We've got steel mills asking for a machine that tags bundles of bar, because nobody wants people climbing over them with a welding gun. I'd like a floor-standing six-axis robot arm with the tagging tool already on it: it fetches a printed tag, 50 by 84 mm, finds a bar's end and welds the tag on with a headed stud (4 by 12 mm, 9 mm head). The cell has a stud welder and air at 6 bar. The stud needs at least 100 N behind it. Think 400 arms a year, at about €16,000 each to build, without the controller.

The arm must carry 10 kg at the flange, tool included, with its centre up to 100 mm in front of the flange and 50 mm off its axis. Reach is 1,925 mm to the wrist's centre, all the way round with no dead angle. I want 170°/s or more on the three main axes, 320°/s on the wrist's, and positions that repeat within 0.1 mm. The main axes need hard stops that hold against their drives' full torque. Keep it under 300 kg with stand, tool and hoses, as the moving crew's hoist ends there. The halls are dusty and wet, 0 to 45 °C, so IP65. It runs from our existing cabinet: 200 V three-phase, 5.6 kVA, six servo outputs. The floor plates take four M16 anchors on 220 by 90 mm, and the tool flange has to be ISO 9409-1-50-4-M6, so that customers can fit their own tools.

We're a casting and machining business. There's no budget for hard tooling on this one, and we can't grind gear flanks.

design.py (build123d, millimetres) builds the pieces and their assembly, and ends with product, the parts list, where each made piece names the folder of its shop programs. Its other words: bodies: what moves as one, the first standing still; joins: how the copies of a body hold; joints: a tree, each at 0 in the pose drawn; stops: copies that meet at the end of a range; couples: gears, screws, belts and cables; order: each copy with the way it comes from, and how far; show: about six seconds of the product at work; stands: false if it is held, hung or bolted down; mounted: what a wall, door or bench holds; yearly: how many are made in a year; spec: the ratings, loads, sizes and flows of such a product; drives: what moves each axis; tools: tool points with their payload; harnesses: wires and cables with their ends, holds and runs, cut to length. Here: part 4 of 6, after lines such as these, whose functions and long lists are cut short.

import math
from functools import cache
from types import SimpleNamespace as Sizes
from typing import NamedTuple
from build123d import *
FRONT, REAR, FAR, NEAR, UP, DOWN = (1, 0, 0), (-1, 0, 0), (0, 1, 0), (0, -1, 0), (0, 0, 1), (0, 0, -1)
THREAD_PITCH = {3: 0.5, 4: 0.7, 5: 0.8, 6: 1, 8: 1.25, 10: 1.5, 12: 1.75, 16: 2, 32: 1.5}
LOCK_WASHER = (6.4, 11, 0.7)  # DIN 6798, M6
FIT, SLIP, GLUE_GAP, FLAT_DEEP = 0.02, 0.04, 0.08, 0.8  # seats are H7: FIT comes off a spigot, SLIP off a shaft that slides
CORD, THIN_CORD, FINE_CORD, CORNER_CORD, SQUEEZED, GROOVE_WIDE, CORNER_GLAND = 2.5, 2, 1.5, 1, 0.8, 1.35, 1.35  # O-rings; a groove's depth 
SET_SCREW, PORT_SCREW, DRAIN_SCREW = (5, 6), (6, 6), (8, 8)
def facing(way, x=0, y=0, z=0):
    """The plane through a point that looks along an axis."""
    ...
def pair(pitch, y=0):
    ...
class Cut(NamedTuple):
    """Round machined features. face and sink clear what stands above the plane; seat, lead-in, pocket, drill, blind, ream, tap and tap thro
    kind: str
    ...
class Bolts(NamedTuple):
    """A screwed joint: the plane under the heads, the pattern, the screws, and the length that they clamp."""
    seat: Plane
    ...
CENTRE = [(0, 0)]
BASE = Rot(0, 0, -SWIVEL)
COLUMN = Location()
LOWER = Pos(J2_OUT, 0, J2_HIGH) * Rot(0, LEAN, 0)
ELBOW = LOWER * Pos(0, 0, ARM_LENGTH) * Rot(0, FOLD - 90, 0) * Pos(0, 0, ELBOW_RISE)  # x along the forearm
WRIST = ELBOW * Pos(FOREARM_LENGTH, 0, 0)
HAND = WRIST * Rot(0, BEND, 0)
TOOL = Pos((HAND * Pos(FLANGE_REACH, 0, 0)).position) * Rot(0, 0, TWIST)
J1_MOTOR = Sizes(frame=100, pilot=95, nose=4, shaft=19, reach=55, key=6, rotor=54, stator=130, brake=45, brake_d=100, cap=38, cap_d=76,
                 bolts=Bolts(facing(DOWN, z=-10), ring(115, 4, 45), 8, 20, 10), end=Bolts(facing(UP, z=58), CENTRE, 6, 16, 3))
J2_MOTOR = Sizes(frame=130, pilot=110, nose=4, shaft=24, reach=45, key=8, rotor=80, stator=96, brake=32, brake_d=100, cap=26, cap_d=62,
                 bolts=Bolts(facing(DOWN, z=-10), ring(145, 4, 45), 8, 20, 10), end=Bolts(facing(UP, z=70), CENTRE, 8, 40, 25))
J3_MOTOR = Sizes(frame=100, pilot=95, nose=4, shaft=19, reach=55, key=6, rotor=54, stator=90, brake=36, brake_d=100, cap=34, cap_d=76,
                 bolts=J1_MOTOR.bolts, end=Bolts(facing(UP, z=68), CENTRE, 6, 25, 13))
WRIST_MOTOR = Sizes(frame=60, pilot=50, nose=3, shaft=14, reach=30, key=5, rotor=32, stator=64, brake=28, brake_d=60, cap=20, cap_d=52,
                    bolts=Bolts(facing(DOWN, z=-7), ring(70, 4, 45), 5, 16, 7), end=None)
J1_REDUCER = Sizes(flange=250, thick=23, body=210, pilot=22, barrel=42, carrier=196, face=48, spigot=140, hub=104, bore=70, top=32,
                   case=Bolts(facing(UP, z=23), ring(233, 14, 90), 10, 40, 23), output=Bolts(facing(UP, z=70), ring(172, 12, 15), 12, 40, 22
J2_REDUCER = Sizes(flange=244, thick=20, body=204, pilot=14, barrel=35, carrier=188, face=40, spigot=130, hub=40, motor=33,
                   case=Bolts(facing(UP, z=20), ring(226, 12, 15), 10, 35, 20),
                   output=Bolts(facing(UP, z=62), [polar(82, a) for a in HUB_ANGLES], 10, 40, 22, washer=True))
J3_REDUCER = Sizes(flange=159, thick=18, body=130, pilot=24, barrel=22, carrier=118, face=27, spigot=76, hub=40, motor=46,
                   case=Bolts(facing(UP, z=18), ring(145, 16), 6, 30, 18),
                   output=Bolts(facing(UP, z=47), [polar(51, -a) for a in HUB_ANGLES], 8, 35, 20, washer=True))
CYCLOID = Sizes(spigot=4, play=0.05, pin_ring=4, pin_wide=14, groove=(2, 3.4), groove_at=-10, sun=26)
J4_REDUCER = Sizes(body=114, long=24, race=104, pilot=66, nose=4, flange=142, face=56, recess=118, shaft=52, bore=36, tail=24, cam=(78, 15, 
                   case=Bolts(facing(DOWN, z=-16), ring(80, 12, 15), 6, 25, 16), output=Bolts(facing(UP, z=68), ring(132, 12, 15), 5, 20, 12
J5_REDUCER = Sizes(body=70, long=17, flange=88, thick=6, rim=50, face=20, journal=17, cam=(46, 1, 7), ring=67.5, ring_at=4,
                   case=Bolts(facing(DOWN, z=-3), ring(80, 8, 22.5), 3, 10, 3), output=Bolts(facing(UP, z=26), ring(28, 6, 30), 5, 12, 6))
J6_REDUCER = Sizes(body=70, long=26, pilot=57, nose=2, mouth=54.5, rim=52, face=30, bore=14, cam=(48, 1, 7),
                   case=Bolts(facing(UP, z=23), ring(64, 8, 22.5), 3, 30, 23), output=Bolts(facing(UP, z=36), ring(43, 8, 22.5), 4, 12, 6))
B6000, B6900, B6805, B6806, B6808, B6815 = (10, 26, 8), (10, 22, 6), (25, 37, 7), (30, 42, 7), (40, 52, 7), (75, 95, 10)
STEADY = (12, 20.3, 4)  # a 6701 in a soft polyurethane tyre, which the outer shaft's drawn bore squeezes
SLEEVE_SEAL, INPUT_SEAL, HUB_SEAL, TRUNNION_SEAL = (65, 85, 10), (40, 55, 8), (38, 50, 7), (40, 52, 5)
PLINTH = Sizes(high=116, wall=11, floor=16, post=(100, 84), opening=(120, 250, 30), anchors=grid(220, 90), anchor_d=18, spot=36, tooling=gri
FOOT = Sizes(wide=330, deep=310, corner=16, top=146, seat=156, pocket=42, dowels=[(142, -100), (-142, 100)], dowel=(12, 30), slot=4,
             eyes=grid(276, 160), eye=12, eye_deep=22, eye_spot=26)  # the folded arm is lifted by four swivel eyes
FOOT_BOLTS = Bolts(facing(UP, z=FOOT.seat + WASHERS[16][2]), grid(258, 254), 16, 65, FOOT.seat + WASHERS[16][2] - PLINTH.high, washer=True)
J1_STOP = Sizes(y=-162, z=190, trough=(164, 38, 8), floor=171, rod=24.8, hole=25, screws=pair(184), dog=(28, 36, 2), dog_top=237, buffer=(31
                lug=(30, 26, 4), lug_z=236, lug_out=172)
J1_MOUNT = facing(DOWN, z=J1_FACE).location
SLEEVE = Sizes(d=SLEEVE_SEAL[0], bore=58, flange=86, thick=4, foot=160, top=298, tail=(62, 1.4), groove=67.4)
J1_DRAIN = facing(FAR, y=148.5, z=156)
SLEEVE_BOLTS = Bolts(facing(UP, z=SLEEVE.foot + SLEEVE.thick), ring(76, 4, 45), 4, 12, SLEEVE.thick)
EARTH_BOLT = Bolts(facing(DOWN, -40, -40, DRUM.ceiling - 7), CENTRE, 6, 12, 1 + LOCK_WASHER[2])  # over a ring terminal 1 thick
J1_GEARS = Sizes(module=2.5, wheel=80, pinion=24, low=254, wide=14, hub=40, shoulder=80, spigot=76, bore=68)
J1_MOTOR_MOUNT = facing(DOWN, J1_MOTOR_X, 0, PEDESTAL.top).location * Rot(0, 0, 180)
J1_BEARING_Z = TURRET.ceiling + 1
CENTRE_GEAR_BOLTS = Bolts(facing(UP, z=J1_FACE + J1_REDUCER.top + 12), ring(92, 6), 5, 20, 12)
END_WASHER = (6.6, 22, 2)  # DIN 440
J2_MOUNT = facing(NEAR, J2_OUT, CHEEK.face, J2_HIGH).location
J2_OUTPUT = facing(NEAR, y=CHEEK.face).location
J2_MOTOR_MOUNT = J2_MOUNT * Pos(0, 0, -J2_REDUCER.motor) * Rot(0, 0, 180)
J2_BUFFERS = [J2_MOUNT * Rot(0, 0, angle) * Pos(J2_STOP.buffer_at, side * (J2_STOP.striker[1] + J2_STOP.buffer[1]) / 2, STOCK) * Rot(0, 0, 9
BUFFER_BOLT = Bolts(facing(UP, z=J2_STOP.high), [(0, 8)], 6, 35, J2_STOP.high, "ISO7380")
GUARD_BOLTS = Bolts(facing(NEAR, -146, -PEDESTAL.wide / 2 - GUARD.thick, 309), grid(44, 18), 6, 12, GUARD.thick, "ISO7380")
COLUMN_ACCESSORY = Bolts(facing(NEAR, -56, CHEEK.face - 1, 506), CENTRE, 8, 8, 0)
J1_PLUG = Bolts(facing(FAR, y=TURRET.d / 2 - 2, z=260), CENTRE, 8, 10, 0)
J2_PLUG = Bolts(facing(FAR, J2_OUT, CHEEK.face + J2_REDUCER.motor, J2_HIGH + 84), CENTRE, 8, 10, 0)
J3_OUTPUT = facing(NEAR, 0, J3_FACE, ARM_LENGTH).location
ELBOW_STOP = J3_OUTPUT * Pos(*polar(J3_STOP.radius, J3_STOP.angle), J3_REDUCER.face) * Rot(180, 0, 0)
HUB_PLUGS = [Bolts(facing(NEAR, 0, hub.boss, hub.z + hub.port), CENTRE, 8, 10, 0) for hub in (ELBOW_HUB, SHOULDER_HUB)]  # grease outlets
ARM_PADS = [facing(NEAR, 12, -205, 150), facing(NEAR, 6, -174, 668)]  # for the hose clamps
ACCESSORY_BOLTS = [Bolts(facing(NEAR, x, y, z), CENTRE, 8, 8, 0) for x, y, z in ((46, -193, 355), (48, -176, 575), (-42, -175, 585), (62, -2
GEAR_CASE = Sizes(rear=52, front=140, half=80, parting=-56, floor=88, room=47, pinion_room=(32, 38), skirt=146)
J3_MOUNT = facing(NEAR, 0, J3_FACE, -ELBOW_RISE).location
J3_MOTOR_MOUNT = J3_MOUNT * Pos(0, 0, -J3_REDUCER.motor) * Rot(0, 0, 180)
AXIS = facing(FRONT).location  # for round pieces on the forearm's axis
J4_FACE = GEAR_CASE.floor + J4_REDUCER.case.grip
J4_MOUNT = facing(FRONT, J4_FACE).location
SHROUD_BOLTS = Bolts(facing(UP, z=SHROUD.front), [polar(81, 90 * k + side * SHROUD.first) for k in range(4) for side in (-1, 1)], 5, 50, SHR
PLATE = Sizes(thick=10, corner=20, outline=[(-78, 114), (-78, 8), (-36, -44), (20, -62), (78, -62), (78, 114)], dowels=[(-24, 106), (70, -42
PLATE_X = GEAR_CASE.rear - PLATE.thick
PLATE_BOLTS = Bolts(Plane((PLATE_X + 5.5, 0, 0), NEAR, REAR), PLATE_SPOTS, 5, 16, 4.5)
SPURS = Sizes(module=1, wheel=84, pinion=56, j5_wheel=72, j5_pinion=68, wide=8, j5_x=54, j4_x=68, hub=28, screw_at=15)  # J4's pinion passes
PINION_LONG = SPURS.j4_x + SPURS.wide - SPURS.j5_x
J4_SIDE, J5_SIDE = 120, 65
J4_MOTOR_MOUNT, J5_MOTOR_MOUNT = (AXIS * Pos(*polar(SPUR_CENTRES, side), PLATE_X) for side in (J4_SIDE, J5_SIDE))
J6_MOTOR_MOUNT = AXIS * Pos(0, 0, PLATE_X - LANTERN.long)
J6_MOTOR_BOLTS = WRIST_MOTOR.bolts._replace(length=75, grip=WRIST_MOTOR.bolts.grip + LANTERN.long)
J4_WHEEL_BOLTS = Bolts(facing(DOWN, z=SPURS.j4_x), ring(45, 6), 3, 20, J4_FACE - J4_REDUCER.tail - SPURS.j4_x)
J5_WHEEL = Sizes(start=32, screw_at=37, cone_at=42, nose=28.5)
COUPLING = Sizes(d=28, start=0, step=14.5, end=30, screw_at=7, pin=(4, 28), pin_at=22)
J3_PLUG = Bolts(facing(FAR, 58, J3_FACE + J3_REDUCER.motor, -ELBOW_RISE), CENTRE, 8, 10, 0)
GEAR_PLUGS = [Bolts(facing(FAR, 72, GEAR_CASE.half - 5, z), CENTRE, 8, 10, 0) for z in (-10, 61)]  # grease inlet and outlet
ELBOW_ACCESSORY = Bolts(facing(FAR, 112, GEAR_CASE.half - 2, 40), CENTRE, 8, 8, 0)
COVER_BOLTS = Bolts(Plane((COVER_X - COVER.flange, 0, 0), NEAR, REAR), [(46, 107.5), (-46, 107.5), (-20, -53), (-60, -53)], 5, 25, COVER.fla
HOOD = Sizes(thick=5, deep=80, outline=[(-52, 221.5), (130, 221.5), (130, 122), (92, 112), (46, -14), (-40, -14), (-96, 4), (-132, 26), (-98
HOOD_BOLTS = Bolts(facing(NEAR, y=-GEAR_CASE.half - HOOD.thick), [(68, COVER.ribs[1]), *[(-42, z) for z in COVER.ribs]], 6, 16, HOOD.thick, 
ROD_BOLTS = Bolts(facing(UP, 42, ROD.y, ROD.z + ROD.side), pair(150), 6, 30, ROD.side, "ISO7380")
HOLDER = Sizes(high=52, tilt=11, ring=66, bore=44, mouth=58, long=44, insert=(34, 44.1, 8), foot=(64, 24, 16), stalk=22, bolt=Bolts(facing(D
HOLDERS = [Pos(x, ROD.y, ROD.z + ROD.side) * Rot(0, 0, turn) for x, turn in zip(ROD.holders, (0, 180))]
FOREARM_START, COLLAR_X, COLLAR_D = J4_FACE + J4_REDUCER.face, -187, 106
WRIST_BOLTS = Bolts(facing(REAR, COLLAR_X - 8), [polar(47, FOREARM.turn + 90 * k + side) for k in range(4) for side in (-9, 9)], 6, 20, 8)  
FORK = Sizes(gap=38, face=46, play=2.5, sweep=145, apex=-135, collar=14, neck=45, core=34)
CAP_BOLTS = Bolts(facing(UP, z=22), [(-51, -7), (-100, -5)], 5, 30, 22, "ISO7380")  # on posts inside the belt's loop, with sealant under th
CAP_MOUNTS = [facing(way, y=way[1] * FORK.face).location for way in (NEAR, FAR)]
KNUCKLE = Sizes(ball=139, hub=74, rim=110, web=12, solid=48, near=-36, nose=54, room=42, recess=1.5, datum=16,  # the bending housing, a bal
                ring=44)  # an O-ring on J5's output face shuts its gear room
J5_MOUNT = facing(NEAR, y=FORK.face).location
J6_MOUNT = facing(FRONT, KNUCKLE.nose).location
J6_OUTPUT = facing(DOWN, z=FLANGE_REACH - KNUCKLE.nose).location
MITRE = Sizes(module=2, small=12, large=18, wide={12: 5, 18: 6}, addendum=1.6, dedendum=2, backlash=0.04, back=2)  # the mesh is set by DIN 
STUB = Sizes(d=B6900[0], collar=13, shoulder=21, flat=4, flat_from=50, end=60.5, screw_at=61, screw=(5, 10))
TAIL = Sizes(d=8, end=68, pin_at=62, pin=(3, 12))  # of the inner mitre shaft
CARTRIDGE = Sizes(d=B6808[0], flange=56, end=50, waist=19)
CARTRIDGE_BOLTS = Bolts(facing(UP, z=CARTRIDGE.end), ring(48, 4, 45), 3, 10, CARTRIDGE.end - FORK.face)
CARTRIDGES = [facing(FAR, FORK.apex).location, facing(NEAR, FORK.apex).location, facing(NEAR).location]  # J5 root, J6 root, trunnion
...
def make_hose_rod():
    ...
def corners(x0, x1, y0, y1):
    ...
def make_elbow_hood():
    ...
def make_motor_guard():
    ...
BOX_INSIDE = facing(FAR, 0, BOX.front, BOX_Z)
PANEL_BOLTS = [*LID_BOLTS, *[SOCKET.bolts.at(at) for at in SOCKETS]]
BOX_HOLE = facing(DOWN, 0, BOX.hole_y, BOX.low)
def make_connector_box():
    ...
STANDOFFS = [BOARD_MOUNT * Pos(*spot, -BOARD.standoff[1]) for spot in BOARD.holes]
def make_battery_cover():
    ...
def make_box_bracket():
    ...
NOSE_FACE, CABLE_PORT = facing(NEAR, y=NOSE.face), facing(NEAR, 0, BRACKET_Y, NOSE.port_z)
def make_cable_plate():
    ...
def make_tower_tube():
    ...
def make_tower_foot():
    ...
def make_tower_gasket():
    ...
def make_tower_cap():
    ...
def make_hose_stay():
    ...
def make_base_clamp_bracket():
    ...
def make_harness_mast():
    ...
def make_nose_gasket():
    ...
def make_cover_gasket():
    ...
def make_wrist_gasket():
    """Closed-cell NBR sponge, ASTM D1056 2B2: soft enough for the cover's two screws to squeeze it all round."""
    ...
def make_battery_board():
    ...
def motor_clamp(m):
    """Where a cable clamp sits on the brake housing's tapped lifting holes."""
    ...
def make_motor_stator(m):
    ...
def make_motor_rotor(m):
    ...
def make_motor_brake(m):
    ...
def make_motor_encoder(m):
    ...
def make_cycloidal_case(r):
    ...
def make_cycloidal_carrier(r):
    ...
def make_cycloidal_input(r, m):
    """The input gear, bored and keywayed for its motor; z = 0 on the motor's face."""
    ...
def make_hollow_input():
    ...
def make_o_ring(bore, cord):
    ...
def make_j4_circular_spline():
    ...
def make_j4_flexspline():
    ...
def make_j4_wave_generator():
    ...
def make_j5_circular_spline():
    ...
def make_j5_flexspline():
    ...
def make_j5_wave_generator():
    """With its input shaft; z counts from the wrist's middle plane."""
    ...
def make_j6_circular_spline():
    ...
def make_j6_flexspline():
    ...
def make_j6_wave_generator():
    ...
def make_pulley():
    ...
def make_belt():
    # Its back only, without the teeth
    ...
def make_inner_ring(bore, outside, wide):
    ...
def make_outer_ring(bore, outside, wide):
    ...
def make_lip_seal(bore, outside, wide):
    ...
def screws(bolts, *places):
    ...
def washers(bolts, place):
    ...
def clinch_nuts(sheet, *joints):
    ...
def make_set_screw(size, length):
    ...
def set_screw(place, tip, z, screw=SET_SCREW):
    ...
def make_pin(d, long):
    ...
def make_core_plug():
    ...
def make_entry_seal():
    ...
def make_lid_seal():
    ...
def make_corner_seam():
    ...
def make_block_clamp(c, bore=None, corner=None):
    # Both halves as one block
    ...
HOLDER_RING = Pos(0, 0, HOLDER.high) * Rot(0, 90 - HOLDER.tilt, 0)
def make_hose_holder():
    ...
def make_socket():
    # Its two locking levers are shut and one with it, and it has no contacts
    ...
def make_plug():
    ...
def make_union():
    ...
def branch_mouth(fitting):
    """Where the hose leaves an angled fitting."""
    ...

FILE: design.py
def add_branch(fitting, low, way):
    mouth, (high, out) = branch_mouth(fitting), fitting.branch
    spin(steps(-out, (PUSH_IN.d, 0)), on=mouth)
    spin(steps(-out, (way - 0.5, -PUSH_IN.socket), (UNION.bore, 0)), edge=0, on=mouth, mode=Mode.SUBTRACT)
    extrude(disc(facing(UP, z=low), way), high + way / 2 - low, mode=Mode.SUBTRACT)

def make_air_elbow():
    u = UNION
    with BuildPart() as elbow:
        spin(steps(-u.long, (u.thread, 0), (u.hex - 1, AIR_ELBOW.high)))
        extrude(hexagon(Plane.XY, u.hex), u.nut[1])
        add_branch(AIR_ELBOW, -u.long, u.bore - 1)
    return elbow.part


def make_flow_control():
    c = FLOW_CONTROL
    with BuildPart() as control:
        spin(steps(-AIR_PORT.length, (AIR_PORT.size, 0), (c.d, c.long), c.knob))
        add_branch(c, -AIR_PORT.length, PUSH_IN.way)
    return control.part


def make_valve_body():
    # Its ways and its spool aren't drawn, and its lever stands at open
    v = VALVE
    with BuildPart() as body:
        add(boss(oblong(Plane.XY, v.wide, v.high, 3), v.thick, 2, 0))
        extrude(disc(Plane.XY, PUSH_IN.d, v.ports), -v.stub)
        extrude(disc(facing(UP, z=v.thick), v.stem[0], [v.stem_at]), 2 * v.stem[1])
        machine(v.bolts.holes(), Cut("sink", facing(UP, z=-v.stub), UNION.bore, PUSH_IN.socket, v.ports), *[AIR_PORT.at(port).threads() for port in VALVE_OUTLETS])
    return body.part


def make_valve_lever():
    long, wide, thick = VALVE.lever
    with BuildPart() as lever:
        add(boss(oblong(Plane.XY, long, wide, wide / 2 - 1, ((long - wide) / 2, 0)), thick, 2))
        machine(Cut("sink", Plane.XY, *VALVE.stem))
    return lever.part


def make_union_plug():
    with BuildPart() as plug:
        spin(steps(0, (UNION.bore, UNION.out), (UNION.bore + 2, UNION.out + 3)))
    return plug.part


def make_gland():
    g = GLAND
    with BuildPart() as gland:
        spin(steps(-g.long, (g.thread, 0), (g.hex - 1, g.out)), edge=1)
        extrude(hexagon(Plane.XY, g.hex), g.nut[1])
        spin(steps(-g.long, (g.throat, g.nut[1]), (g.bore, g.out)), edge=0, mode=Mode.SUBTRACT)
    return gland.part


def make_lock_nut(fitting):
    with BuildPart() as nut:
        extrude(hexagon(Plane.XY, fitting.nut[0]), fitting.nut[1])
        extrude(disc(Plane.XY, fitting.thread), fitting.nut[1], mode=Mode.SUBTRACT)
    return nut.part


def make_cable_entry():
    g, t = GROMMET, BOX.thick
    with BuildPart() as grommet:
        spin(steps(-t - g.thick, (g.lip, -t), (BOX.hole + g.squeeze, 0), (g.lip, g.thick)), edge=1)
        machine(*[Cut("drill", facing(UP, x, 0, g.thick), d, t + 2 * g.thick) for x, d in g.bores])
    return grommet.part


CHUCK_MOUTH = PLUNGER_AXIS * Pos(0, 0, PLUNGER.long + CHUCK.long)
CYLINDER_PORTS = [facing(FAR, 0, CYLINDER.side / 2, -z).location for z in CYLINDER.ports]
PISTON_BACK = -CYLINDER.cap - GUN.stroke - CYLINDER.piston
ROD_END = Bolts(facing(UP, z=CYLINDER.out), CENTRE, PLUNGER.rod_stud[0], PLUNGER.rod_stud[1] / 2, 0)


def make_cylinder_body():
    c = CYLINDER
    with BuildPart() as body:
        extrude(oblong(facing(DOWN), c.side, c.side, 4), c.long)
        spin(steps(PISTON_BACK, (c.bore, -c.cap), (c.rod, 0)), edge=0, mode=Mode.SUBTRACT)
        machine(CYLINDER_BOLTS.threads(), *[AIR_PORT.at(port).threads() for port in CYLINDER_PORTS])
    return body.part


def make_cylinder_rod():
    c = CYLINDER
    with BuildPart() as rod:
        spin(steps(PISTON_BACK, (c.bore - SLIP, PISTON_BACK + c.piston), (c.rod - SLIP, c.out)))
        machine(ROD_END.threads())
    return rod.part


def make_push_in(long=PUSH_IN.long):
    p, low = PUSH_IN, -AIR_PORT.length
    with BuildPart() as fitting:
        spin(steps(low, (AIR_PORT.size, 0), (p.hex[0] - 1, p.hex[1]), (p.d, long)))
        extrude(hexagon(Plane.XY, p.hex[0]), p.hex[1])
        spin(steps(low, (p.way, long - p.socket), (UNION.bore, long)), edge=0, mode=Mode.SUBTRACT)
    return fitting.part


def make_ejector():
    # Without its nozzle
    d, z = EJECTOR.exhaust
    with BuildPart() as ejector:
        add(make_push_in(EJECTOR.long))
        machine(Cut("drill", facing(FRONT, PUSH_IN.d / 2, 0, z), d, PUSH_IN.d))
    return ejector.part


def make_suction_cup():
    c, low, lip = CUP, -CUP.thread.length, GUIDE.front - CHUCK_MOUTH.position.Y
    with BuildPart() as cup:
        spin([*steps(low, (c.thread.size, 0), (c.stem, lip - c.deep - 2)), (c.d / 2, lip)], edge=0)
        extrude(hexagon(Plane.XY, c.hex[0]), c.hex[1])
        spin([*steps(low, (c.bore, lip - c.deep)), (c.d / 2 - 0.6, lip)], edge=0, mode=Mode.SUBTRACT)
    return cup.part


def make_stud():
    """The chuck grips its head; its tip is welded to the bar, with the tag caught between."""
    d, long, head, thick = GUN.stud
    with BuildPart() as stud:
        spin(steps(-thick, (head, 0), (d, long), (GUN.pip[0], long + GUN.pip[1])), edge=0.3)
    return stud.part


def make_tag():
    with BuildPart() as tag:
        extrude(oblong(Plane.XY, TAG.wide, TAG.high, 4, (0, TAG.hole - TAG.high / 2)), TAG.thick)
        extrude(disc(Plane.XY, GUN.stud[0]), TAG.thick, mode=Mode.SUBTRACT)
    return tag.part


def make_camera():
    c = CAMERA
    with BuildPart() as camera:
        back = facing(NEAR, c.x, BAR_Y, (c.top + c.low) / 2)
        add(boss(oblong(back, c.wide, c.top - c.low, 8), c.deep, 4, 0))
        spin(steps(c.deep - 1, (c.lens[0], c.deep + c.lens[1])), steps(c.deep - 1, (c.lens[0] - 6, c.deep + c.lens[1])), on=back)
        machine(CAMERA_BOLTS.threads())
    return camera.part


LAMP_X = BLOCK.wide / 2 + LAMP.foot[0] + LAMP.d / 2 - 1


def make_lamp():
    with BuildPart() as lamp:
        extrude(disc(facing(UP, LAMP_X, LAMP.y, LAMP.z), LAMP.d), LAMP.high / 2, both=True)
        fillet(lamp.edges().filter_by(GeomType.CIRCLE), 8)
        extrude(oblong(facing(FRONT, BLOCK.wide / 2, LAMP.y, LAMP.z), *LAMP.foot[1:], 3), LAMP.foot[0])
        machine(LAMP_BOLTS.holes())
    return lamp.part


# ======== Where things sit

ALONG = ELBOW * AXIS
HUB_WAYS = {"J1": J1_MOUNT, "J2": J2_MOUNT, "J3": ELBOW * J3_MOUNT}
MOTOR_AT = [J1_MOTOR_MOUNT, J2_MOTOR_MOUNT, *[ELBOW * mount for mount in (J3_MOTOR_MOUNT, J4_MOTOR_MOUNT, J5_MOTOR_MOUNT, J6_MOTOR_MOUNT)]]
J1_ROTOR = J1_MOTOR_MOUNT * Rot(0, 0, 180 / J1_GEARS.pinion)
WRIST_ROTORS = [at * Rot(0, 0, turn) for at, turn in zip(MOTOR_AT[3:], (J4_SIDE + 180 / SPURS.pinion, J5_SIDE + 180 / SPURS.j5_pinion, 90))]
J6_SHAFT = ALONG * Rot(0, 0, 90)
WRIST_PINIONS = [WRIST_ROTORS[0] * Pos(0, 0, SPURS.j5_x + PINION_LONG - PLATE_X) * Rot(180, 0, 0), WRIST_ROTORS[1] * Pos(0, 0, SPURS.j5_x - PLATE_X)]
DRIVE = WRIST * DRIVE_AXIS
CARTRIDGE_AT = [*[WRIST * place for place in CARTRIDGES], HAND * AXIS]
STUBS = [CARTRIDGE_AT[0] * Rot(0, 0, 180 / MITRE.large), CARTRIDGE_AT[1] * Rot(0, 0, 180 / MITRE.small), HAND * CARTRIDGES[2] * Rot(0, 0, 180 / MITRE.small), CARTRIDGE_AT[3]]
J5_INPUT = WRIST * facing(FAR).location
STUB_BEARINGS = [stub * Pos(0, 0, z) for stub in (*STUBS, DRIVE) for z in (STUB.shoulder, CARTRIDGE.end - B6900[2])]
DRIVE_BEARINGS = [DRIVE * Pos(0, 0, DRIVE_MITRE.journal + k * B6806[2]) for k in range(2)]
TRUNNION_MOUTH = HAND * facing(FAR, y=KNUCKLE.near).location
TRUNNION_BEARING = TRUNNION_MOUTH * Pos(0, 0, TRUNNION_SEAT - B6808[2])
IDLER_AT = [WRIST * place for place in IDLERS]
IDLER_BEARINGS = [place * Pos(0, 0, PULLEY.belt[0]) for place in IDLER_AT]
MAIN_REDUCERS = {"J1": J1_REDUCER, "J2": J2_REDUCER, "J3": J3_REDUCER}
O_RINGS = {**{axis: (r.body - 2 * CYCLOID.groove[0], CORD) for axis, r in MAIN_REDUCERS.items()},
           **{f"{axis} output": (r.spigot - 2 * CORD, CORD) for axis, r in MAIN_REDUCERS.items()},
           "Sleeve": (SLEEVE.tail[0], THIN_CORD), "J1 motor": (J1_MOTOR.pilot - 2 * THIN_CORD, THIN_CORD),
           "J4": (J4_REDUCER.rings[0], THIN_CORD), "J4 output": (J4_REDUCER.rings[1], FINE_CORD), "J5": (J5_REDUCER.ring, FINE_CORD),
           "J5 output": (KNUCKLE.ring, FINE_CORD), "J6": (J6_REDUCER.pilot, CORNER_CORD), "J6 output": (J6_REDUCER.bore, FINE_CORD), "Cartridge": (CARTRIDGE.d, CORNER_CORD)}
OUTPUT_RINGS = {axis: HUB_WAYS[axis] * Pos(0, 0, r.face + CYCLOID.spigot + SQUEEZED * CORD / 2) for axis, r in MAIN_REDUCERS.items()}
SEAM_X, SEAM_Z = BOX.wide / 2 - 2 * BOX.thick, BOX.high / 2 - 2 * BOX.thick
SEAMS = [BASE * BOX_INSIDE.location * Pos(*spot) * Rot(0, 0, 180 + 90 * k) for k, spot in enumerate(corners(-SEAM_X, SEAM_X, -SEAM_Z, SEAM_Z))]
HOSE_CLAMPS = [*[LOWER * pad.location for pad in ARM_PADS], clamp_place(MAST), TOOL * TOOL_CLAMP]
CABLE_CLAMPS = [MAST_CLAMP, MOTOR_AT[2] * motor_clamp(J3_MOTOR), ELBOW * ENTRY_CLAMP]
TWIN_CLAMPS = [BASE * clamp_place(BASE_ANGLE), TOWER_CLAMP]
HOSE_RINGS = [ELBOW * place * HOLDER_RING for place in HOLDERS]
GLANDS = [BASE * GLAND_MOUNT, HOSE_PORT.location]
RAM = TOOL * PLUNGER_AXIS
GROMMETS = [BASE * BOX_HOLE.location, BASE * CABLE_PORT.location, Pos(0, 0, TOWER.top)]
FLOW_CONTROLS = [BASE * VALVE_MOUNT * port for port in VALVE_OUTLETS]
STOP_TROUGH = BASE * Pos(0, J1_STOP.y)
PORTS = [*[place * on.offset(-GREASE_PORTS.sunk).location for place, ports in ((WRIST, GREASE_PORTS.body), (HAND, GREASE_PORTS.hand)) for on in ports], TOOL * J6_OUTPUT * FLANGE_PORT.location]
BLANK = COLUMN_ACCESSORY._replace(seat=Plane.XY)
BLANKS = [*[LOWER * bolt.seat.location for bolt in ACCESSORY_BOLTS], COLUMN_ACCESSORY.seat.location, ELBOW * ELBOW_ACCESSORY.seat.location]
GREASE_PLUG = Bolts(Plane.XY, CENTRE, J1_PLUG.size, J1_PLUG.length, 0)
GREASE_PLUGS = [J1_PLUG.seat.location, J2_PLUG.seat.location, *[LOWER * plug.seat.location for plug in HUB_PLUGS], *[ELBOW * plug.seat.location for plug in (*GEAR_PLUGS, J3_PLUG)]]

if __name__ == "__main__":
    small_mitre, pulley, belt = make_small_mitre_shaft(), make_pulley(), make_belt()
    cartridge, wrist_cover, wrist_gasket = make_bearing_cartridge(), make_wrist_cover(), make_wrist_gasket()
    assembly = Compound(children=[
        BASE * make_base(),  # Base-1
        BASE * make_plinth(),  # Plinth-1
        *[BASE * Pos(*spot, PLINTH.high - FOOT.dowel[1] / 2) * make_pin(*FOOT.dowel) for spot in FOOT.dowels],  # Foot dowel
        *washers(FOOT_BOLTS, BASE),  # Foot washer
        *screws(FOOT_BOLTS, BASE),  # Foot screw
        BASE * make_cable_sleeve(),  # Cable sleeve-1
        BASE * make_sleeve_liner(),  # Sleeve liner-1
        BASE * STOP_ROD.location * make_stop_rod(),  # Stop rod-1
        STOP_TROUGH * make_stop_dog(),  # Stop dog-1
        *[STOP_TROUGH * Pos(*spot) * make_base_buffer() for spot in pair(J1_STOP.trough[0] - J1_STOP.buffer[0])],  # Base buffer
        *[STOP_TROUGH * Pos(*spot, J1_STOP.z + J1_STOP.rod / 2 + SET_SCREW[1]) * make_set_screw(*SET_SCREW) for spot in J1_STOP.screws],  # Stop rod screw
        Pos(0, 0, SLEEVE.foot - SQUEEZED * THIN_CORD / 2) * make_o_ring(*O_RINGS["Sleeve"]),  # Sleeve O-ring-1
        BASE * J1_DRAIN.offset(-1.5).location * make_set_screw(*DRAIN_SCREW),  # Drain screw-1
        *screws(SLEEVE_BOLTS, BASE),  # Sleeve screw
        BASE * EARTH_BOLT.seat.location * Pos(0, 0, -LOCK_WASHER[2]) * tube(*LOCK_WASHER, 0),  # Earth lock washer-1
        *screws(EARTH_BOLT, BASE),  # Earth screw
        BASE * BASE_ANGLE.place * make_base_clamp_bracket(),  # Base clamp bracket-1
        MAST.place * make_harness_mast(),  # Harness mast-1
        *screws(ANGLE.bolts, BASE * BASE_ANGLE.place, MAST.place),  # Angle screw
        make_tower_gasket(),  # Tower gasket-1
        make_tower_foot(),  # Tower foot-1
        TOWER_BOLTS.seat.location * make_tower_tube(),  # Tower tube-1
        make_tower_cap(),  # Tower cap-1
        *clinch_nuts(BOX.thick, TWIN_CLAMP.bolts.at(TOWER_CLAMP)),  # Tower nut
        *screws(TOWER_BOLTS, COLUMN),  # Tower screw
        *[place * make_block_clamp(TWIN_CLAMP) for place in TWIN_CLAMPS],  # Twin clamp
        *screws(TWIN_CLAMP.bolts, *TWIN_CLAMPS),  # Twin clamp screw
        BASE * make_nose_gasket(),  # Nose gasket-1
        BASE * make_cable_plate(),  # Cable plate-1
        BASE * make_box_bracket(),  # Box bracket-1
        *screws(BRACKET_BOLTS, BASE),  # Bracket screw
        BASE * VALVE_MOUNT * make_valve_body(),  # Valve body-1
        BASE * VALVE_MOUNT * Pos(*VALVE.stem_at, VALVE.thick + VALVE.stem[1]) * Rot(0, 0, VALVE.lean) * make_valve_lever(),  # Valve lever-1
        *clinch_nuts(BRACKET.thick, VALVE.bolts.at(BASE * VALVE_MOUNT)),  # Valve nut
        *screws(VALVE.bolts, BASE * VALVE_MOUNT),  # Valve screw
        *[place * make_flow_control() for place in FLOW_CONTROLS],  # Flow control
        *[BASE * place * make_air_elbow() for place in AIR_ELBOW.at],  # Air elbow
        *[BASE * place * Pos(0, 0, -BRACKET.thick - UNION.nut[1]) * make_lock_nut(UNION) for place in AIR_ELBOW.at],  # Air elbow nut
        BASE * make_connector_box(),  # Connector box-1
        *clinch_nuts(BOX.thick, BOX_BOLTS.at(BASE)),  # Box nut
        *clinch_nuts(BOX.thick, *[bolts.at(BASE) for bolts in PANEL_BOLTS]),  # Panel nut
        *screws(BOX_BOLTS, BASE),  # Box screw
        *[place * make_cable_entry() for place in GROMMETS],  # Cable entry
        *[place * make_corner_seam() for place in SEAMS],  # Corner seam
        *[BASE * place * make_pin(EARTH_STUD.thread, EARTH_STUD.long) for place in EARTH_STUDS],  # Earth stud
        *[BASE * place * Pos(0, 0, BOX.thick) * tube(*EARTH_STUD.washer, 0) for place in EARTH_STUDS],  # Stud lock washer
        *[BASE * place * Pos(0, 0, BOX.thick + EARTH_STUD.washer[2] + EARTH_STUD.terminal) * make_lock_nut(EARTH_STUD) for place in EARTH_STUDS],  # Earth nut
        *[BASE * place * make_socket() for place in SOCKETS],  # Socket
        *[BASE * place * make_plug() for place in SOCKETS],  # Plug
        *screws(SOCKET.bolts, *[BASE * place for place in SOCKETS]),  # Socket screw
        *[BASE * place * make_union() for place in UNIONS],  # Air union
        *[BASE * place * make_union_plug() for place in UNIONS[len(AIR_LINES):]],  # Union plug
        *[BASE * place * Pos(0, 0, -BOX.thick - UNION.nut[1]) * make_lock_nut(UNION) for place in UNIONS],  # Union nut
        *[place * make_gland() for place in GLANDS],  # Conduit gland
        GLANDS[0] * Pos(0, 0, -GLAND.long) * tube(*GLAND.insert),  # Gland insert-1
        GLANDS[0] * Pos(0, 0, -BOX.thick - GLAND.nut[1]) * make_lock_nut(GLAND),  # Gland nut-1
        BASE * make_battery_cover(),  # Battery cover-1
        BASE * make_lid_seal(),  # Lid seal-1
        *[screw for bolts in LID_BOLTS for screw in screws(bolts, BASE)],  # Battery cover screw
        *[BASE * place * tube(BOARD_BOLTS.size, *BOARD.standoff, 0) for place in STANDOFFS],  # Standoff
        BASE * BOARD_MOUNT * make_battery_board(),  # Battery board-1
        *screws(BOARD_BOLTS, BASE),  # Board screw

        make_column(),  # Column-1
        J1_MOUNT * make_cycloidal_case(J1_REDUCER),  # J1 reducer case-1
        BASE * J1_MOUNT * make_cycloidal_carrier(J1_REDUCER),  # J1 reducer carrier-1
        J1_MOUNT * make_hollow_input(),  # J1 reducer input-1
        J1_MOUNT * Pos(0, 0, CYCLOID.groove_at) * make_o_ring(*O_RINGS["J1"]),  # J1 O-ring-1
        OUTPUT_RINGS["J1"] * make_o_ring(*O_RINGS["J1 output"]),  # J1 output O-ring-1
        *screws(J1_REDUCER.case, J1_MOUNT),  # J1 case screw
        *screws(J1_REDUCER.output, BASE * J1_MOUNT),  # J1 output screw
        make_centre_gear(),  # Centre gear-1
        *screws(CENTRE_GEAR_BOLTS, COLUMN),  # Centre gear screw
        Pos(0, 0, J1_BEARING_Z) * make_inner_ring(*B6815),  # Centre bearing inner ring-1
        Pos(0, 0, J1_BEARING_Z) * make_outer_ring(*B6815),  # Centre bearing outer ring-1
        SEAL_SHOULDER.location * make_lip_seal(*SLEEVE_SEAL),  # Sleeve seal-1
        MOTOR_AT[0] * make_motor_stator(J1_MOTOR),  # J1 motor stator-1
        J1_ROTOR * make_motor_rotor(J1_MOTOR),  # J1 motor rotor-1
        MOTOR_AT[0] * make_motor_brake(J1_MOTOR),  # J1 motor brake-1
        MOTOR_AT[0] * make_motor_encoder(J1_MOTOR),  # J1 motor encoder-1
        MOTOR_AT[0] * Pos(0, 0, J1_MOTOR.nose + SQUEEZED * THIN_CORD / 2) * make_o_ring(*O_RINGS["J1 motor"]),  # J1 motor O-ring-1
        *screws(J1_MOTOR.bolts, MOTOR_AT[0]),  # J1 motor screw
        J1_ROTOR * make_j1_pinion(),  # J1 pinion-1
        J1_ROTOR * Pos(0, 0, J1_PINION_SEAT) * tube(*END_WASHER),  # End washer-1
        *screws(J1_MOTOR.end, J1_ROTOR),  # J1 end screw
        make_motor_guard(),  # Motor guard-1
        *screws(GUARD_BOLTS, COLUMN),  # Guard screw

        LOWER * make_lower_arm(),  # Lower arm-1
        J2_MOUNT * make_cycloidal_case(J2_REDUCER),  # J2 reducer case-1
        LOWER * J2_OUTPUT * make_cycloidal_carrier(J2_REDUCER),  # J2 reducer carrier-1
        MOTOR_AT[1] * make_cycloidal_input(J2_REDUCER, J2_MOTOR),  # J2 reducer input-1
        J2_MOUNT * Pos(0, 0, CYCLOID.groove_at) * make_o_ring(*O_RINGS["J2"]),  # J2 O-ring-1
        OUTPUT_RINGS["J2"] * make_o_ring(*O_RINGS["J2 output"]),  # J2 output O-ring-1
        *screws(J2_REDUCER.case, J2_MOUNT),  # J2 case screw
        *screws(J2_REDUCER.output, LOWER * J2_OUTPUT),  # J2 output screw
        *washers(J2_REDUCER.output, LOWER * J2_OUTPUT),  # J2 output washer
        *[place * Pos(0, 0, -r.pilot - 3 - INPUT_SEAL[2]) * make_lip_seal(*INPUT_SEAL) for place, r in ((J2_MOUNT, J2_REDUCER), (ELBOW * J3_MOUNT, J3_REDUCER))],  # Input seal
        MOTOR_AT[1] * make_motor_stator(J2_MOTOR),  # J2 motor stator-1
        MOTOR_AT[1] * make_motor_rotor(J2_MOTOR),  # J2 motor rotor-1
        MOTOR_AT[1] * make_motor_brake(J2_MOTOR),  # J2 motor brake-1
        MOTOR_AT[1] * make_motor_encoder(J2_MOTOR),  # J2 motor encoder-1
        *screws(J2_MOTOR.bolts, MOTOR_AT[1]),  # J2 motor screw
        *screws(J2_MOTOR.end, MOTOR_AT[1]),  # J2 end screw
        *[place * make_shoulder_buffer() for place in J2_BUFFERS],  # Shoulder buffer
        *screws(BUFFER_BOLT, *J2_BUFFERS),  # Buffer screw
        LOWER * ELBOW_STOP * make_elbow_stop_pin(),  # Elbow stop pin-1
        LOWER * ELBOW_STOP * make_elbow_buffer(),  # Elbow buffer-1
        *[LOWER * window.location * make_core_plug() for window in WINDOWS],  # Core plug
        *screws(BLANK, *BLANKS),  # Blanking screw
        *screws(GREASE_PLUG, *GREASE_PLUGS),  # Grease screw

        ELBOW * make_elbow_housing(),  # Elbow housing-1
        ELBOW * J3_MOUNT * make_cycloidal_case(J3_REDUCER),  # J3 reducer case-1
        LOWER * J3_OUTPUT * make_cycloidal_carrier(J3_REDUCER),  # J3 reducer carrier-1
        MOTOR_AT[2] * make_cycloidal_input(J3_REDUCER, J3_MOTOR),  # J3 reducer input-1
        ELBOW * J3_MOUNT * Pos(0, 0, CYCLOID.groove_at) * make_o_ring(*O_RINGS["J3"]),  # J3 O-ring-1
        OUTPUT_RINGS["J3"] * make_o_ring(*O_RINGS["J3 output"]),  # J3 output O-ring-1
        *screws(J3_REDUCER.case, ELBOW * J3_MOUNT),  # J3 case screw
        *screws(J3_REDUCER.output, LOWER * J3_OUTPUT),  # J3 output screw
        *washers(J3_REDUCER.output, LOWER * J3_OUTPUT),  # J3 output washer
        MOTOR_AT[2] * make_motor_stator(J3_MOTOR),  # J3 motor stator-1
        MOTOR_AT[2] * make_motor_rotor(J3_MOTOR),  # J3 motor rotor-1
        MOTOR_AT[2] * make_motor_brake(J3_MOTOR),  # J3 motor brake-1
        MOTOR_AT[2] * make_motor_encoder(J3_MOTOR),  # J3 motor encoder-1
        *screws(J3_MOTOR.bolts, MOTOR_AT[2]),  # J3 motor screw
        *screws(J3_MOTOR.end, MOTOR_AT[2]),  # J3 end screw
        ELBOW * J4_MOUNT * make_j4_circular_spline(),  # J4 circular spline-1
        ELBOW * J4_MOUNT * make_j4_flexspline(),  # J4 flexspline-1
        ELBOW * J4_MOUNT * make_j4_wave_generator(),  # J4 wave generator-1
        ALONG * Pos(0, 0, J4_FACE + SQUEEZED * THIN_CORD / 2) * make_o_ring(*O_RINGS["J4"]),  # J4 O-ring-1
        ALONG * Pos(0, 0, FOREARM_START - SQUEEZED * FINE_CORD / 2) * make_o_ring(*O_RINGS["J4 output"]),  # J4 output O-ring-1
        *screws(J4_REDUCER.case, ELBOW * J4_MOUNT),  # J4 case screw
        *screws(J4_REDUCER.output, ELBOW * J4_MOUNT),  # J4 output screw
        ALONG * make_j4_wheel(),  # J4 wheel-1
        *screws(J4_WHEEL_BOLTS, ALONG),  # J4 wheel screw
        ALONG * Pos(0, 0, SPURS.j4_x) * make_inner_ring(*B6805),  # Tail bearing inner ring-1
        ALONG * Pos(0, 0, SPURS.j4_x) * make_outer_ring(*B6805),  # Tail bearing outer ring-1
        ALONG * make_j5_wheel(),  # J5 wheel-1

        ALONG * make_keyway_seal(),  # Keyway seal-1
        ALONG * Pos(0, 0, GEAR_CASE.rear - HUB_SEAL[2]) * make_lip_seal(*HUB_SEAL),  # Hub seal-1
        J6_SHAFT * make_coupling(),  # Coupling-1
        ELBOW * make_motor_plate(),  # Motor plate-1
        *[ELBOW * CASE_BACK.location * Pos(*spot, -PLATE.dowel[1] / 2) * make_pin(*PLATE.dowel) for spot in DOWEL_SPOTS],  # Plate dowel
        *screws(PLATE_BOLTS, ELBOW),  # Plate screw
        MOTOR_AT[5] * make_motor_lantern(),  # Motor lantern-1
        *[place * make_motor_stator(WRIST_MOTOR) for place in MOTOR_AT[3:]],  # Wrist motor stator
        *[place * make_motor_rotor(WRIST_MOTOR) for place in WRIST_ROTORS],  # Wrist motor rotor
        *[place * make_motor_brake(WRIST_MOTOR) for place in MOTOR_AT[3:]],  # Wrist motor brake
        *[place * make_motor_encoder(WRIST_MOTOR) for place in MOTOR_AT[3:]],  # Wrist motor encoder
        *screws(WRIST_MOTOR.bolts, *MOTOR_AT[3:5]),  # Wrist motor screw
        *screws(J6_MOTOR_BOLTS, MOTOR_AT[5]),  # Lantern screw
        WRIST_PINIONS[0] * make_wrist_pinion(),  # Wrist pinion-1
        WRIST_PINIONS[1] * make_j5_pinion(),  # J5 pinion-1
        *[set_screw(place, WRIST_MOTOR.shaft / 2, SPURS.screw_at) for place in WRIST_PINIONS],  # Set screw
        set_screw(ALONG, OUTER_FLAT[0], J5_WHEEL.screw_at),  # Set screw-3
        set_screw(J6_SHAFT, WRIST_MOTOR.shaft / 2, COUPLING.screw_at),  # Set screw-4
        J6_SHAFT * COUPLING_PIN.offset(-COUPLING.d).location * make_pin(*COUPLING.pin),  # Coupling pin-1
        ELBOW * make_cover_gasket(),  # Cover gasket-1
        ELBOW * make_motor_cover(),  # Motor cover-1
        ELBOW * make_entry_seal(),  # Entry seal-1
        *screws(COVER_BOLTS, ELBOW),  # Cover screw
        *[place * make_block_clamp(CABLE_CLAMP) for place in CABLE_CLAMPS[:2]],  # Motor clamp
        CABLE_CLAMPS[2] * make_block_clamp(CABLE_CLAMP, ENTRY_CLAMP_BORE, 1),  # Entry clamp-1
        CABLE_CLAMPS[2] * facing(FAR, 0, -CABLE_CLAMP.long / 2, CABLE_CLAMP.centre).location * tube(*ENTRY_INSERT),  # Entry insert-1
        *screws(CABLE_CLAMP.bolts, *CABLE_CLAMPS),  # Cable clamp screw

        ALONG * FOREARM_TURN * make_forearm(),  # Forearm-1
        ALONG * make_reducer_shroud(),  # Reducer shroud-1
        *screws(SHROUD_BOLTS, ALONG),  # Shroud screw
        ALONG * make_outer_shaft(),  # Outer shaft-1
        *[ALONG * seat.location * make_shaft_key() for seat in KEY_SEATS],  # Shaft key
        J6_SHAFT * make_inner_shaft(),  # Inner shaft-1
        ALONG * Pos(0, 0, INNER_SHAFT.steady_at) * make_inner_ring(*STEADY),  # Steady bearing inner ring-1
        ALONG * Pos(0, 0, INNER_SHAFT.steady_at) * make_outer_ring(*STEADY),  # Steady bearing outer ring-1
        WRIST * make_wrist_body(),  # Wrist body-1
        *screws(WRIST_BOLTS, WRIST),  # Collar screw
        DRIVE * make_drive_mitre_gear(),  # Drive mitre gear-1
        *[place * make_inner_ring(*B6806) for place in DRIVE_BEARINGS],  # Drive bearing inner ring
        *[place * make_outer_ring(*B6806) for place in DRIVE_BEARINGS],  # Drive bearing outer ring
        STUBS[0] * make_large_mitre_shaft(),  # Large mitre shaft-1
        *[place * small_mitre for place in STUBS[1:]],  # Small mitre shaft
        DRIVE * make_inner_mitre_shaft(),  # Inner mitre shaft-1
        DRIVE * facing(FRONT, -TAIL.pin[1] / 2, 0, TAIL.pin_at).location * make_pin(*TAIL.pin),  # Cross pin-1
        *[place * cartridge for place in CARTRIDGE_AT],  # Bearing cartridge
        *[place * Pos(0, 0, FORK.face - CORNER_CORD / 2) * make_o_ring(*O_RINGS["Cartridge"]) for place in CARTRIDGE_AT[:3]],  # Cartridge O-ring
        *screws(CARTRIDGE_BOLTS, *CARTRIDGE_AT),  # Cartridge screw
        *[place * make_inner_ring(*B6900) for place in STUB_BEARINGS],  # Shaft bearing inner ring
        *[place * make_outer_ring(*B6900) for place in STUB_BEARINGS],  # Shaft bearing outer ring
        *[stub * Pos(0, 0, STUB.shoulder + B6900[2]) * make_bearing_spacer() for stub in (*STUBS, DRIVE)],  # Bearing spacer
        *[place * pulley for place in (*STUBS[:3], J5_INPUT)],  # Pulley
        *screws(STUB_BOLT._replace(standard="ISO7380-2"), *STUBS[:3], J5_INPUT, STUBS[3]),  # Shaft end screw
        *[WRIST * facing(way).location * belt for way in (FAR, NEAR)],  # Belt
        *[place * make_idler_post() for place in IDLER_AT],  # Idler post
        *[place * make_inner_ring(*B6000) for place in IDLER_BEARINGS],  # Idler bearing inner ring
        *[place * make_outer_ring(*B6000) for place in IDLER_BEARINGS],  # Idler bearing outer ring
        *screws(IDLER_BOLT, *IDLER_AT),  # Idler screw
        WRIST * J5_MOUNT * make_j5_circular_spline(),  # J5 circular spline-1
        HAND * J5_MOUNT * make_j5_flexspline(),  # J5 flexspline-1
        J5_INPUT * make_j5_wave_generator(),  # J5 wave generator-1
        WRIST * J5_MOUNT * Pos(0, 0, J5_REDUCER.ring_at) * make_o_ring(*O_RINGS["J5"]),  # J5 O-ring-1
        *screws(J5_REDUCER.case, WRIST * J5_MOUNT),  # J5 case screw
        *screws(J5_REDUCER.output, HAND * J5_MOUNT),  # J5 output screw
        *[WRIST * place * wrist_gasket for place in CAP_MOUNTS],  # Wrist gasket
        *[WRIST * place * wrist_cover for place in CAP_MOUNTS],  # Wrist cover
        *screws(CAP_BOLTS, *[WRIST * place for place in CAP_MOUNTS]),  # Wrist cover screw
        HAND * make_bending_housing(),  # Bending housing-1
        HAND * KNUCKLE_GROOVE.offset(SQUEEZED * FINE_CORD / 2).location * make_o_ring(*O_RINGS["J5 output"]),  # J5 output O-ring-1
        TRUNNION_BEARING * make_inner_ring(*B6808),  # Trunnion bearing inner ring-1
        TRUNNION_BEARING * make_outer_ring(*B6808),  # Trunnion bearing outer ring-1
        TRUNNION_MOUTH * make_lip_seal(*TRUNNION_SEAL),  # Trunnion seal-1
        HAND * J6_MOUNT * make_j6_circular_spline(),  # J6 circular spline-1
        TOOL * J6_OUTPUT * make_j6_flexspline(),  # J6 flexspline-1
        HAND * J6_MOUNT * make_j6_wave_generator(),  # J6 wave generator-1
        HAND * J6_MOUNT * Pos(0, 0, -CORNER_CORD / 2) * make_o_ring(*O_RINGS["J6"]),  # J6 O-ring-1
        TOOL * J6_OUTPUT * Pos(0, 0, J6_REDUCER.face - FINE_CORD / 2) * make_o_ring(*O_RINGS["J6 output"]),  # J6 output O-ring-1
        *screws(J6_REDUCER.case, HAND * J6_MOUNT),  # J6 case screw
        TOOL * J6_OUTPUT * make_tool_flange(),  # Tool flange-1
        *screws(J6_REDUCER.output, TOOL * J6_OUTPUT),  # J6 output screw
        *[place * make_set_screw(*PORT_SCREW) for place in PORTS],  # Port screw

        TOOL * make_tool_adapter(),  # Tool adapter-1
        TOOL * Pos(*TOOL_FLANGE.pin_at, TOOL_FLANGE.pin_out - TOOL_FLANGE.pin[1]) * make_pin(*TOOL_FLANGE.pin),  # Tool dowel-1
        *screws(ADAPTER_BOLTS, TOOL),  # Adapter screw
        TOOL * make_tool_post(),  # Tool post-1
        *screws(POST_BOLTS, TOOL),  # Post screw
        TOOL * make_insulating_block(),  # Insulating block-1
        *washers(BLOCK_BOLTS, TOOL),  # Block washer
        *screws(BLOCK_BOLTS, TOOL),  # Block screw
        TOOL * make_guide_block(),  # Guide block-1
        TOOL * facing(FAR, GUIDE.pin_at[0], GUIDE.front, GUIDE.pin_at[1]).location * make_pin(*GUIDE.pin),  # Guide pin-1
        TOOL * facing(NEAR, CONTACT.lead_x, CYLINDER_Y - CYLINDER.plate, GUN.axis).location * make_lead_bush(),  # Lead bush-1
        TOOL * PASSAGE.offset(-1).location * make_set_screw(*PORT_SCREW),  # Port screw-6
        TOOL * EJECTOR.on.location * make_ejector(),  # Ejector-1
        TOOL * make_cylinder_plate(),  # Cylinder plate-1
        TOOL * CYLINDER_MOUNT * make_cylinder_body(),  # Cylinder body-1
        TOOL * CYLINDER_MOUNT * make_cylinder_rod(),  # Cylinder rod-1
        *screws(CYLINDER_BOLTS, TOOL * CYLINDER_MOUNT),  # Cylinder screw
        *[TOOL * CYLINDER_MOUNT * port * make_push_in() for port in CYLINDER_PORTS],  # Push-in fitting
        TOOL * CYLINDER_MOUNT * Pos(0, 0, CYLINDER.out + ROD_END.length) * make_set_screw(*PLUNGER.rod_stud),  # Rod stud-1
        TOOL * CYLINDER_MOUNT * Pos(0, 0, CYLINDER.out) * make_plunger_insulator(),  # Plunger insulator-1
        RAM * Pos(0, 0, PLUNGER.screwed) * make_set_screw(*PLUNGER.rear_stud),  # Plunger stud-1
        TOOL * make_contact_bar(),  # Contact bar-1
        TOOL * LEAD_SCREW.offset(CONTACT.screw[1] - LEAD_SCREW_TIP).location * make_set_screw(*CONTACT.screw),  # Terminal screw-1
        RAM * make_plunger(),  # Plunger-1
        RAM * Pos(0, 0, PLUNGER.long + PLUNGER.screwed) * make_set_screw(*PLUNGER.stud),  # Chuck stud-1
        RAM * Pos(0, 0, PLUNGER.long) * make_stud_chuck(),  # Stud chuck-1
        *[TOOL * side * make_head_side() for side in GUN_SIDES],  # Head side
        *screws(SIDE_BOLTS, *[TOOL * side for side in GUN_SIDES]),  # Side screw
        TOOL * make_head_floor(),  # Head floor-1
        *screws(GUN_BOLTS, TOOL),  # Gun screw
        *screws(SILL_BOLTS, TOOL),  # Sill screw
        *[TOOL * CUP.thread.seat.location * Pos(*spot) * make_suction_cup() for spot in CUP.thread.spots],  # Suction cup
        TOOL * CHUCK_MOUTH * make_tag(),  # Tag-1
        TOOL * CHUCK_MOUTH * make_stud(),  # Weld stud-1
        TOOL * make_camera_bar(),  # Camera bar-1
        *screws(BAR_BOLTS, TOOL),  # Bar screw
        TOOL * make_camera(),  # Camera-1
        TOOL * make_hose_stay(),  # Hose stay-1
        *screws(CAMERA_BOLTS, TOOL),  # Camera screw
        TOOL * make_lamp(),  # Lamp-1
        *screws(LAMP_BOLTS, TOOL),  # Lamp screw
        ELBOW * make_elbow_hood(),  # Elbow hood-1
        *screws(HOOD_BOLTS, ELBOW),  # Hood screw
        ELBOW * make_hose_rod(),  # Hose rod-1
        *clinch_nuts(HOOD.thick, ROD_BOLTS.at(ELBOW)),  # Hood nut
        *screws(ROD_BOLTS, ELBOW),  # Rod screw
        *[ELBOW * place * make_hose_holder() for place in HOLDERS],  # Hose holder
        HOSE_RINGS[1] * Pos(0, 0, -HOLDER.insert[2] / 2) * tube(*HOLDER.insert),  # Holder insert-1
        *screws(HOLDER.bolt, *[ELBOW * place for place in HOLDERS]),  # Holder screw
        *[place * make_block_clamp(HOSE_CLAMP) for place in HOSE_CLAMPS],  # Hose clamp
        *screws(HOSE_CLAMP.bolts, *HOSE_CLAMPS),  # Hose clamp screw
    ])


# ======== Pieces, bodies, joints and order of assembly

def point(place, x=0, y=0, z=0):
    return [round(v, 3) for v in (place * Pos(x, y, z)).position]


def way(place, along=UP):
    return [round(v, 6) for v in (place * Pos(along)).position - place.position]


def made(material, finish, *names):
    return {name: {"folder": name.lower().replace(" ", "_"), "material": material, "finish": finish} for name in names}


def tapped(*joints):
    """The tapped holes that a bought unit has for these screws."""
    cuts = [bolts.threads() for bolts in joints]
    return [{"male": False, "d": c.d, "pitch": THREAD_PITCH[c.d], "from": point(c.on.location, *spot), "to": point(c.on.location, *spot, -c.depth)} for c in cuts for spot in c.spots]


def thread(male, d, pitch, z):
    return [{"male": male, "d": d, "pitch": pitch, "from": [0, 0, 0], "to": [0, 0, z]}]


def bought(name, material, finish, grams, threads=()):
    return {"bought": name, "material": material, "finish": finish, "grams": grams, "threads": list(threads)}


def motor_pieces(prefix, m, rating, grams, rear="black paint"):
    name = f"AC servo motor {m.frame} frame 200 V {rating} and multi-turn absolute encoder"
    stator, rotor, brake, encoder = grams
    return {f"{prefix} motor stator": bought(name, "steel", "black paint", stator),
            f"{prefix} motor rotor": bought(name, "steel", "steel", rotor, tapped(m.end) if m.end else ()),
            f"{prefix} motor brake": bought(name, "steel", rear, brake, tapped(CABLE_CLAMP.bolts.at(motor_clamp(m))) if m.end else ()),
            f"{prefix} motor encoder": bought(name, "aluminium", rear, encoder)}


def cycloidal_pieces(axis, r, name, grams, *input_bolts):
    return {f"{axis} reducer case": bought(name, "steel", IVORY, grams[0]), f"{axis} reducer carrier": bought(name, "steel", "blackened steel", grams[1], tapped(r.output)),
            f"{axis} reducer input": bought(name, "steel", "steel", grams[2], tapped(*input_bolts))}


def strain_wave_pieces(axis, name, grams, *threads):
    return {f"{axis} {part}": bought(name, "steel", IVORY if part == WAVE_PARTS[0] else "steel", mass, tapped(*bolts)) for part, mass, bolts in zip(WAVE_PARTS, grams, threads)}


def bearing_pieces(prefix, name, grams):
    return {f"{prefix} bearing {side} ring": bought(name, "steel", "steel", mass) for side, mass in zip(("inner", "outer"), grams)}


def some(name, *numbers):
    return [f"{name}-{n}" for n in numbers]


def one(*names):
    return [f"{name}-1" for name in names]


def each(*names, sets=(0,)):
    """All screws of these joints; sets picks among the places where one joint repeats."""
    return [f"{name}-{k * len(SCREWS[name].spots) + n + 1}" for name in names for k in sets for n in range(len(SCREWS[name].spots))]


def washers_of(name):
    return [copy.replace("screw", "washer") for copy in each(name)]


def motor(prefix, n=1, parts=("stator", "brake", "encoder", "rotor")):
    return [f"{prefix} motor {part}-{n}" for part in parts]


def bearing(prefix, n=1):
    return [f"{prefix} bearing {side} ring-{n}" for side in ("inner", "outer")]


def hinge(name, on, moves, place, along=UP, limits=None):
    return {"name": name, "type": "hinge", "on": on, "moves": moves, "at": point(place), "axis": way(place, along), **({"range": limits} if limits else {})}


def put(copies, place, along=UP, travel=60):
    return {"put": copies, "from": way(place, along), "travel": travel}


def drive_in(name, place=COLUMN, sets=(0,)):
    return put(each(name, sets=sets), place * SCREWS[name].seat.location, travel=SCREWS[name].length + 2)


def group(name, first, *steps):
    return {"group": name, "steps": [{"put": first}, *steps]}


IVORY, GREY = "#d8d5c6 paint", "#cfd0cc paint"
WAVE_PARTS, CASING = ("circular spline", "flexspline", "wave generator"), ("stator", "brake", "encoder")
CONNECTOR = "heavy-duty connector set size 10 B, modules of 20 x 16 A 500 V and 17 x 10 A 160 V, two frame earths: bulkhead housing with locking levers, side-entry hood"
AIR_CYLINDER = f"double-acting compact air cylinder {CYLINDER.bore} x {GUN.stroke}, female rod end"
HAND_VALVE = "twin 3/2 hand lever shut-off valve with detent, venting both outlets, push-in 6 mm and M5"
AIR_THREAD = thread(True, AIR_PORT.size, THREAD_PITCH[AIR_PORT.size], -AIR_PORT.length)
TYRED_BEARING = "ball bearing 6701-2RS in a polyurethane tyre, for a 20 mm bore"
J1_RATIO, J2_RATIO, J3_RATIO, J4_RATIO, J5_RATIO, J6_RATIO = 36.75, 111, 126, 50, 80, 50
SCREWS = {
    "Sleeve screw": SLEEVE_BOLTS, "Earth screw": EARTH_BOLT, "Angle screw": ANGLE.bolts, "Twin clamp screw": TWIN_CLAMP.bolts, "Bracket screw": BRACKET_BOLTS, "Box screw": BOX_BOLTS,
    "Socket screw": SOCKET.bolts, "Battery cover screw": LID_BOLTS[0], "Board screw": BOARD_BOLTS, "Centre gear screw": CENTRE_GEAR_BOLTS, "Guard screw": GUARD_BOLTS,
    **{f"J{k} {part} screw": getattr(r, part) for k, r in enumerate((J1_REDUCER, J2_REDUCER, J3_REDUCER, J4_REDUCER, J5_REDUCER, J6_REDUCER), 1) for part in ("case", "output")},
    **{f"J{k} {part} screw": bolts for k, m in enumerate((J1_MOTOR, J2_MOTOR, J3_MOTOR), 1) for part, bolts in (("motor", m.bolts), ("end", m.end))},
    "Foot screw": FOOT_BOLTS, "Blanking screw": BLANK, "Grease screw": GREASE_PLUG, "J4 wheel screw": J4_WHEEL_BOLTS,
    "Plate screw": PLATE_BOLTS, "Wrist motor screw": WRIST_MOTOR.bolts, "Lantern screw": J6_MOTOR_BOLTS, "Cover screw": COVER_BOLTS, "Cable clamp screw": CABLE_CLAMP.bolts,
    "Collar screw": WRIST_BOLTS, "Cartridge screw": CARTRIDGE_BOLTS, "Wrist cover screw": CAP_BOLTS, "Adapter screw": ADAPTER_BOLTS, "Post screw": POST_BOLTS,
    "Block screw": BLOCK_BOLTS, "Gun screw": GUN_BOLTS, "Sill screw": SILL_BOLTS, "Bar screw": BAR_BOLTS, "Camera screw": CAMERA_BOLTS, "Lamp screw": LAMP_BOLTS, "Hood screw": HOOD_BOLTS,
    "Rod screw": ROD_BOLTS, "Holder screw": HOLDER.bolt, "Hose clamp screw": HOSE_CLAMP.bolts, "Tower screw": TOWER_BOLTS, "Buffer screw": BUFFER_BOLT,
    "Cylinder screw": CYLINDER_BOLTS, "Side screw": SIDE_BOLTS, "Valve screw": VALVE.bolts, "Shroud screw": SHROUD_BOLTS}
SCREW_FINISH = {"Wrist cover screw": IVORY, **dict.fromkeys(("Gun screw", "Side screw", "Valve screw"), "zinc steel")}

PIECES = {
    **made("ductile iron", IVORY, "Base", "Column", "Plinth"),
    **made("aluminium A356", IVORY, "Lower arm", "Elbow housing", "Reducer shroud", "Motor cover", "Forearm", "Wrist body", "Wrist cover", "Bending housing"),  # heat treated to T6 by the foundry
    **made("alloy steel 42CrMo4", "steel", "Centre gear", "J1 pinion", "Wrist pinion", "J5 pinion", "J4 wheel", "J5 wheel",
           "Drive mitre gear", "Large mitre shaft", "Small mitre shaft", "Inner mitre shaft"),
    **made("structural steel S355", "steel", "Cable sleeve", "Outer shaft", "Inner shaft"),
    **made("steel C45", "blackened steel", "Coupling", "Bearing cartridge", "Bearing spacer", "Idler post", "Stop dog"),
    **made("alloy steel 42CrMo4", "blackened steel", "Stop rod", "Elbow stop pin"),
    **made("steel C45", "nickel", "Tool flange"),
    **made("aluminium 6061-T6", IVORY, "Motor plate"),
    **made("aluminium 6061-T6", "aluminium", "Motor lantern", "Tool adapter", "Tool post", "Camera bar", "Hose rod"),
    **made("acetal (POM)", "white plastic", "Sleeve liner", "Plunger insulator"),
    **made("TPU", "black plastic", "Base buffer", "Shoulder buffer", "Elbow buffer"),
    **made("phenolic laminate", "#b59c78 plastic", "Insulating block"),
    **made("phenolic laminate", "#3a211c plastic", "Guide block"),
    **made("aluminium 6061-T6", "black anodised aluminium", "Head side", "Head floor", "Cylinder plate"),
    **made("brass C360", "brass", "Plunger", "Stud chuck", "Contact bar"),
    **made("steel DC01", GREY, "Connector box", "Battery cover"),
    **made("steel DC01", IVORY, "Cable plate", "Tower cap"),
    **made("steel DC01", "black paint", "Box bracket", "Hose stay"),
    **made("structural steel S355", GREY, "Elbow hood"),
    **made("structural steel S355", IVORY, "Motor guard", "Tower foot", "Tower tube"),
    **made("structural steel S355", "zinc steel", "Base clamp bracket", "Harness mast"),
    **made("rubber NBR", "grey rubber", "Nose gasket", "Cover gasket", "Tower gasket"),
    **made("foam", "black rubber", "Wrist gasket"),
    **made("FR4", "green", "Battery board"),
    **motor_pieces("J1", J1_MOTOR, "2 kW 6.4 N m with shaft oil seal, 24 V brake 8 N m", (4600, 1700, 1100, 300)),
    **motor_pieces("J2", J2_MOTOR, "3.7 kW 11.9 N m at 3000 rpm with 24 V brake 16 N m", (6200, 2900, 1600, 300), GREY),
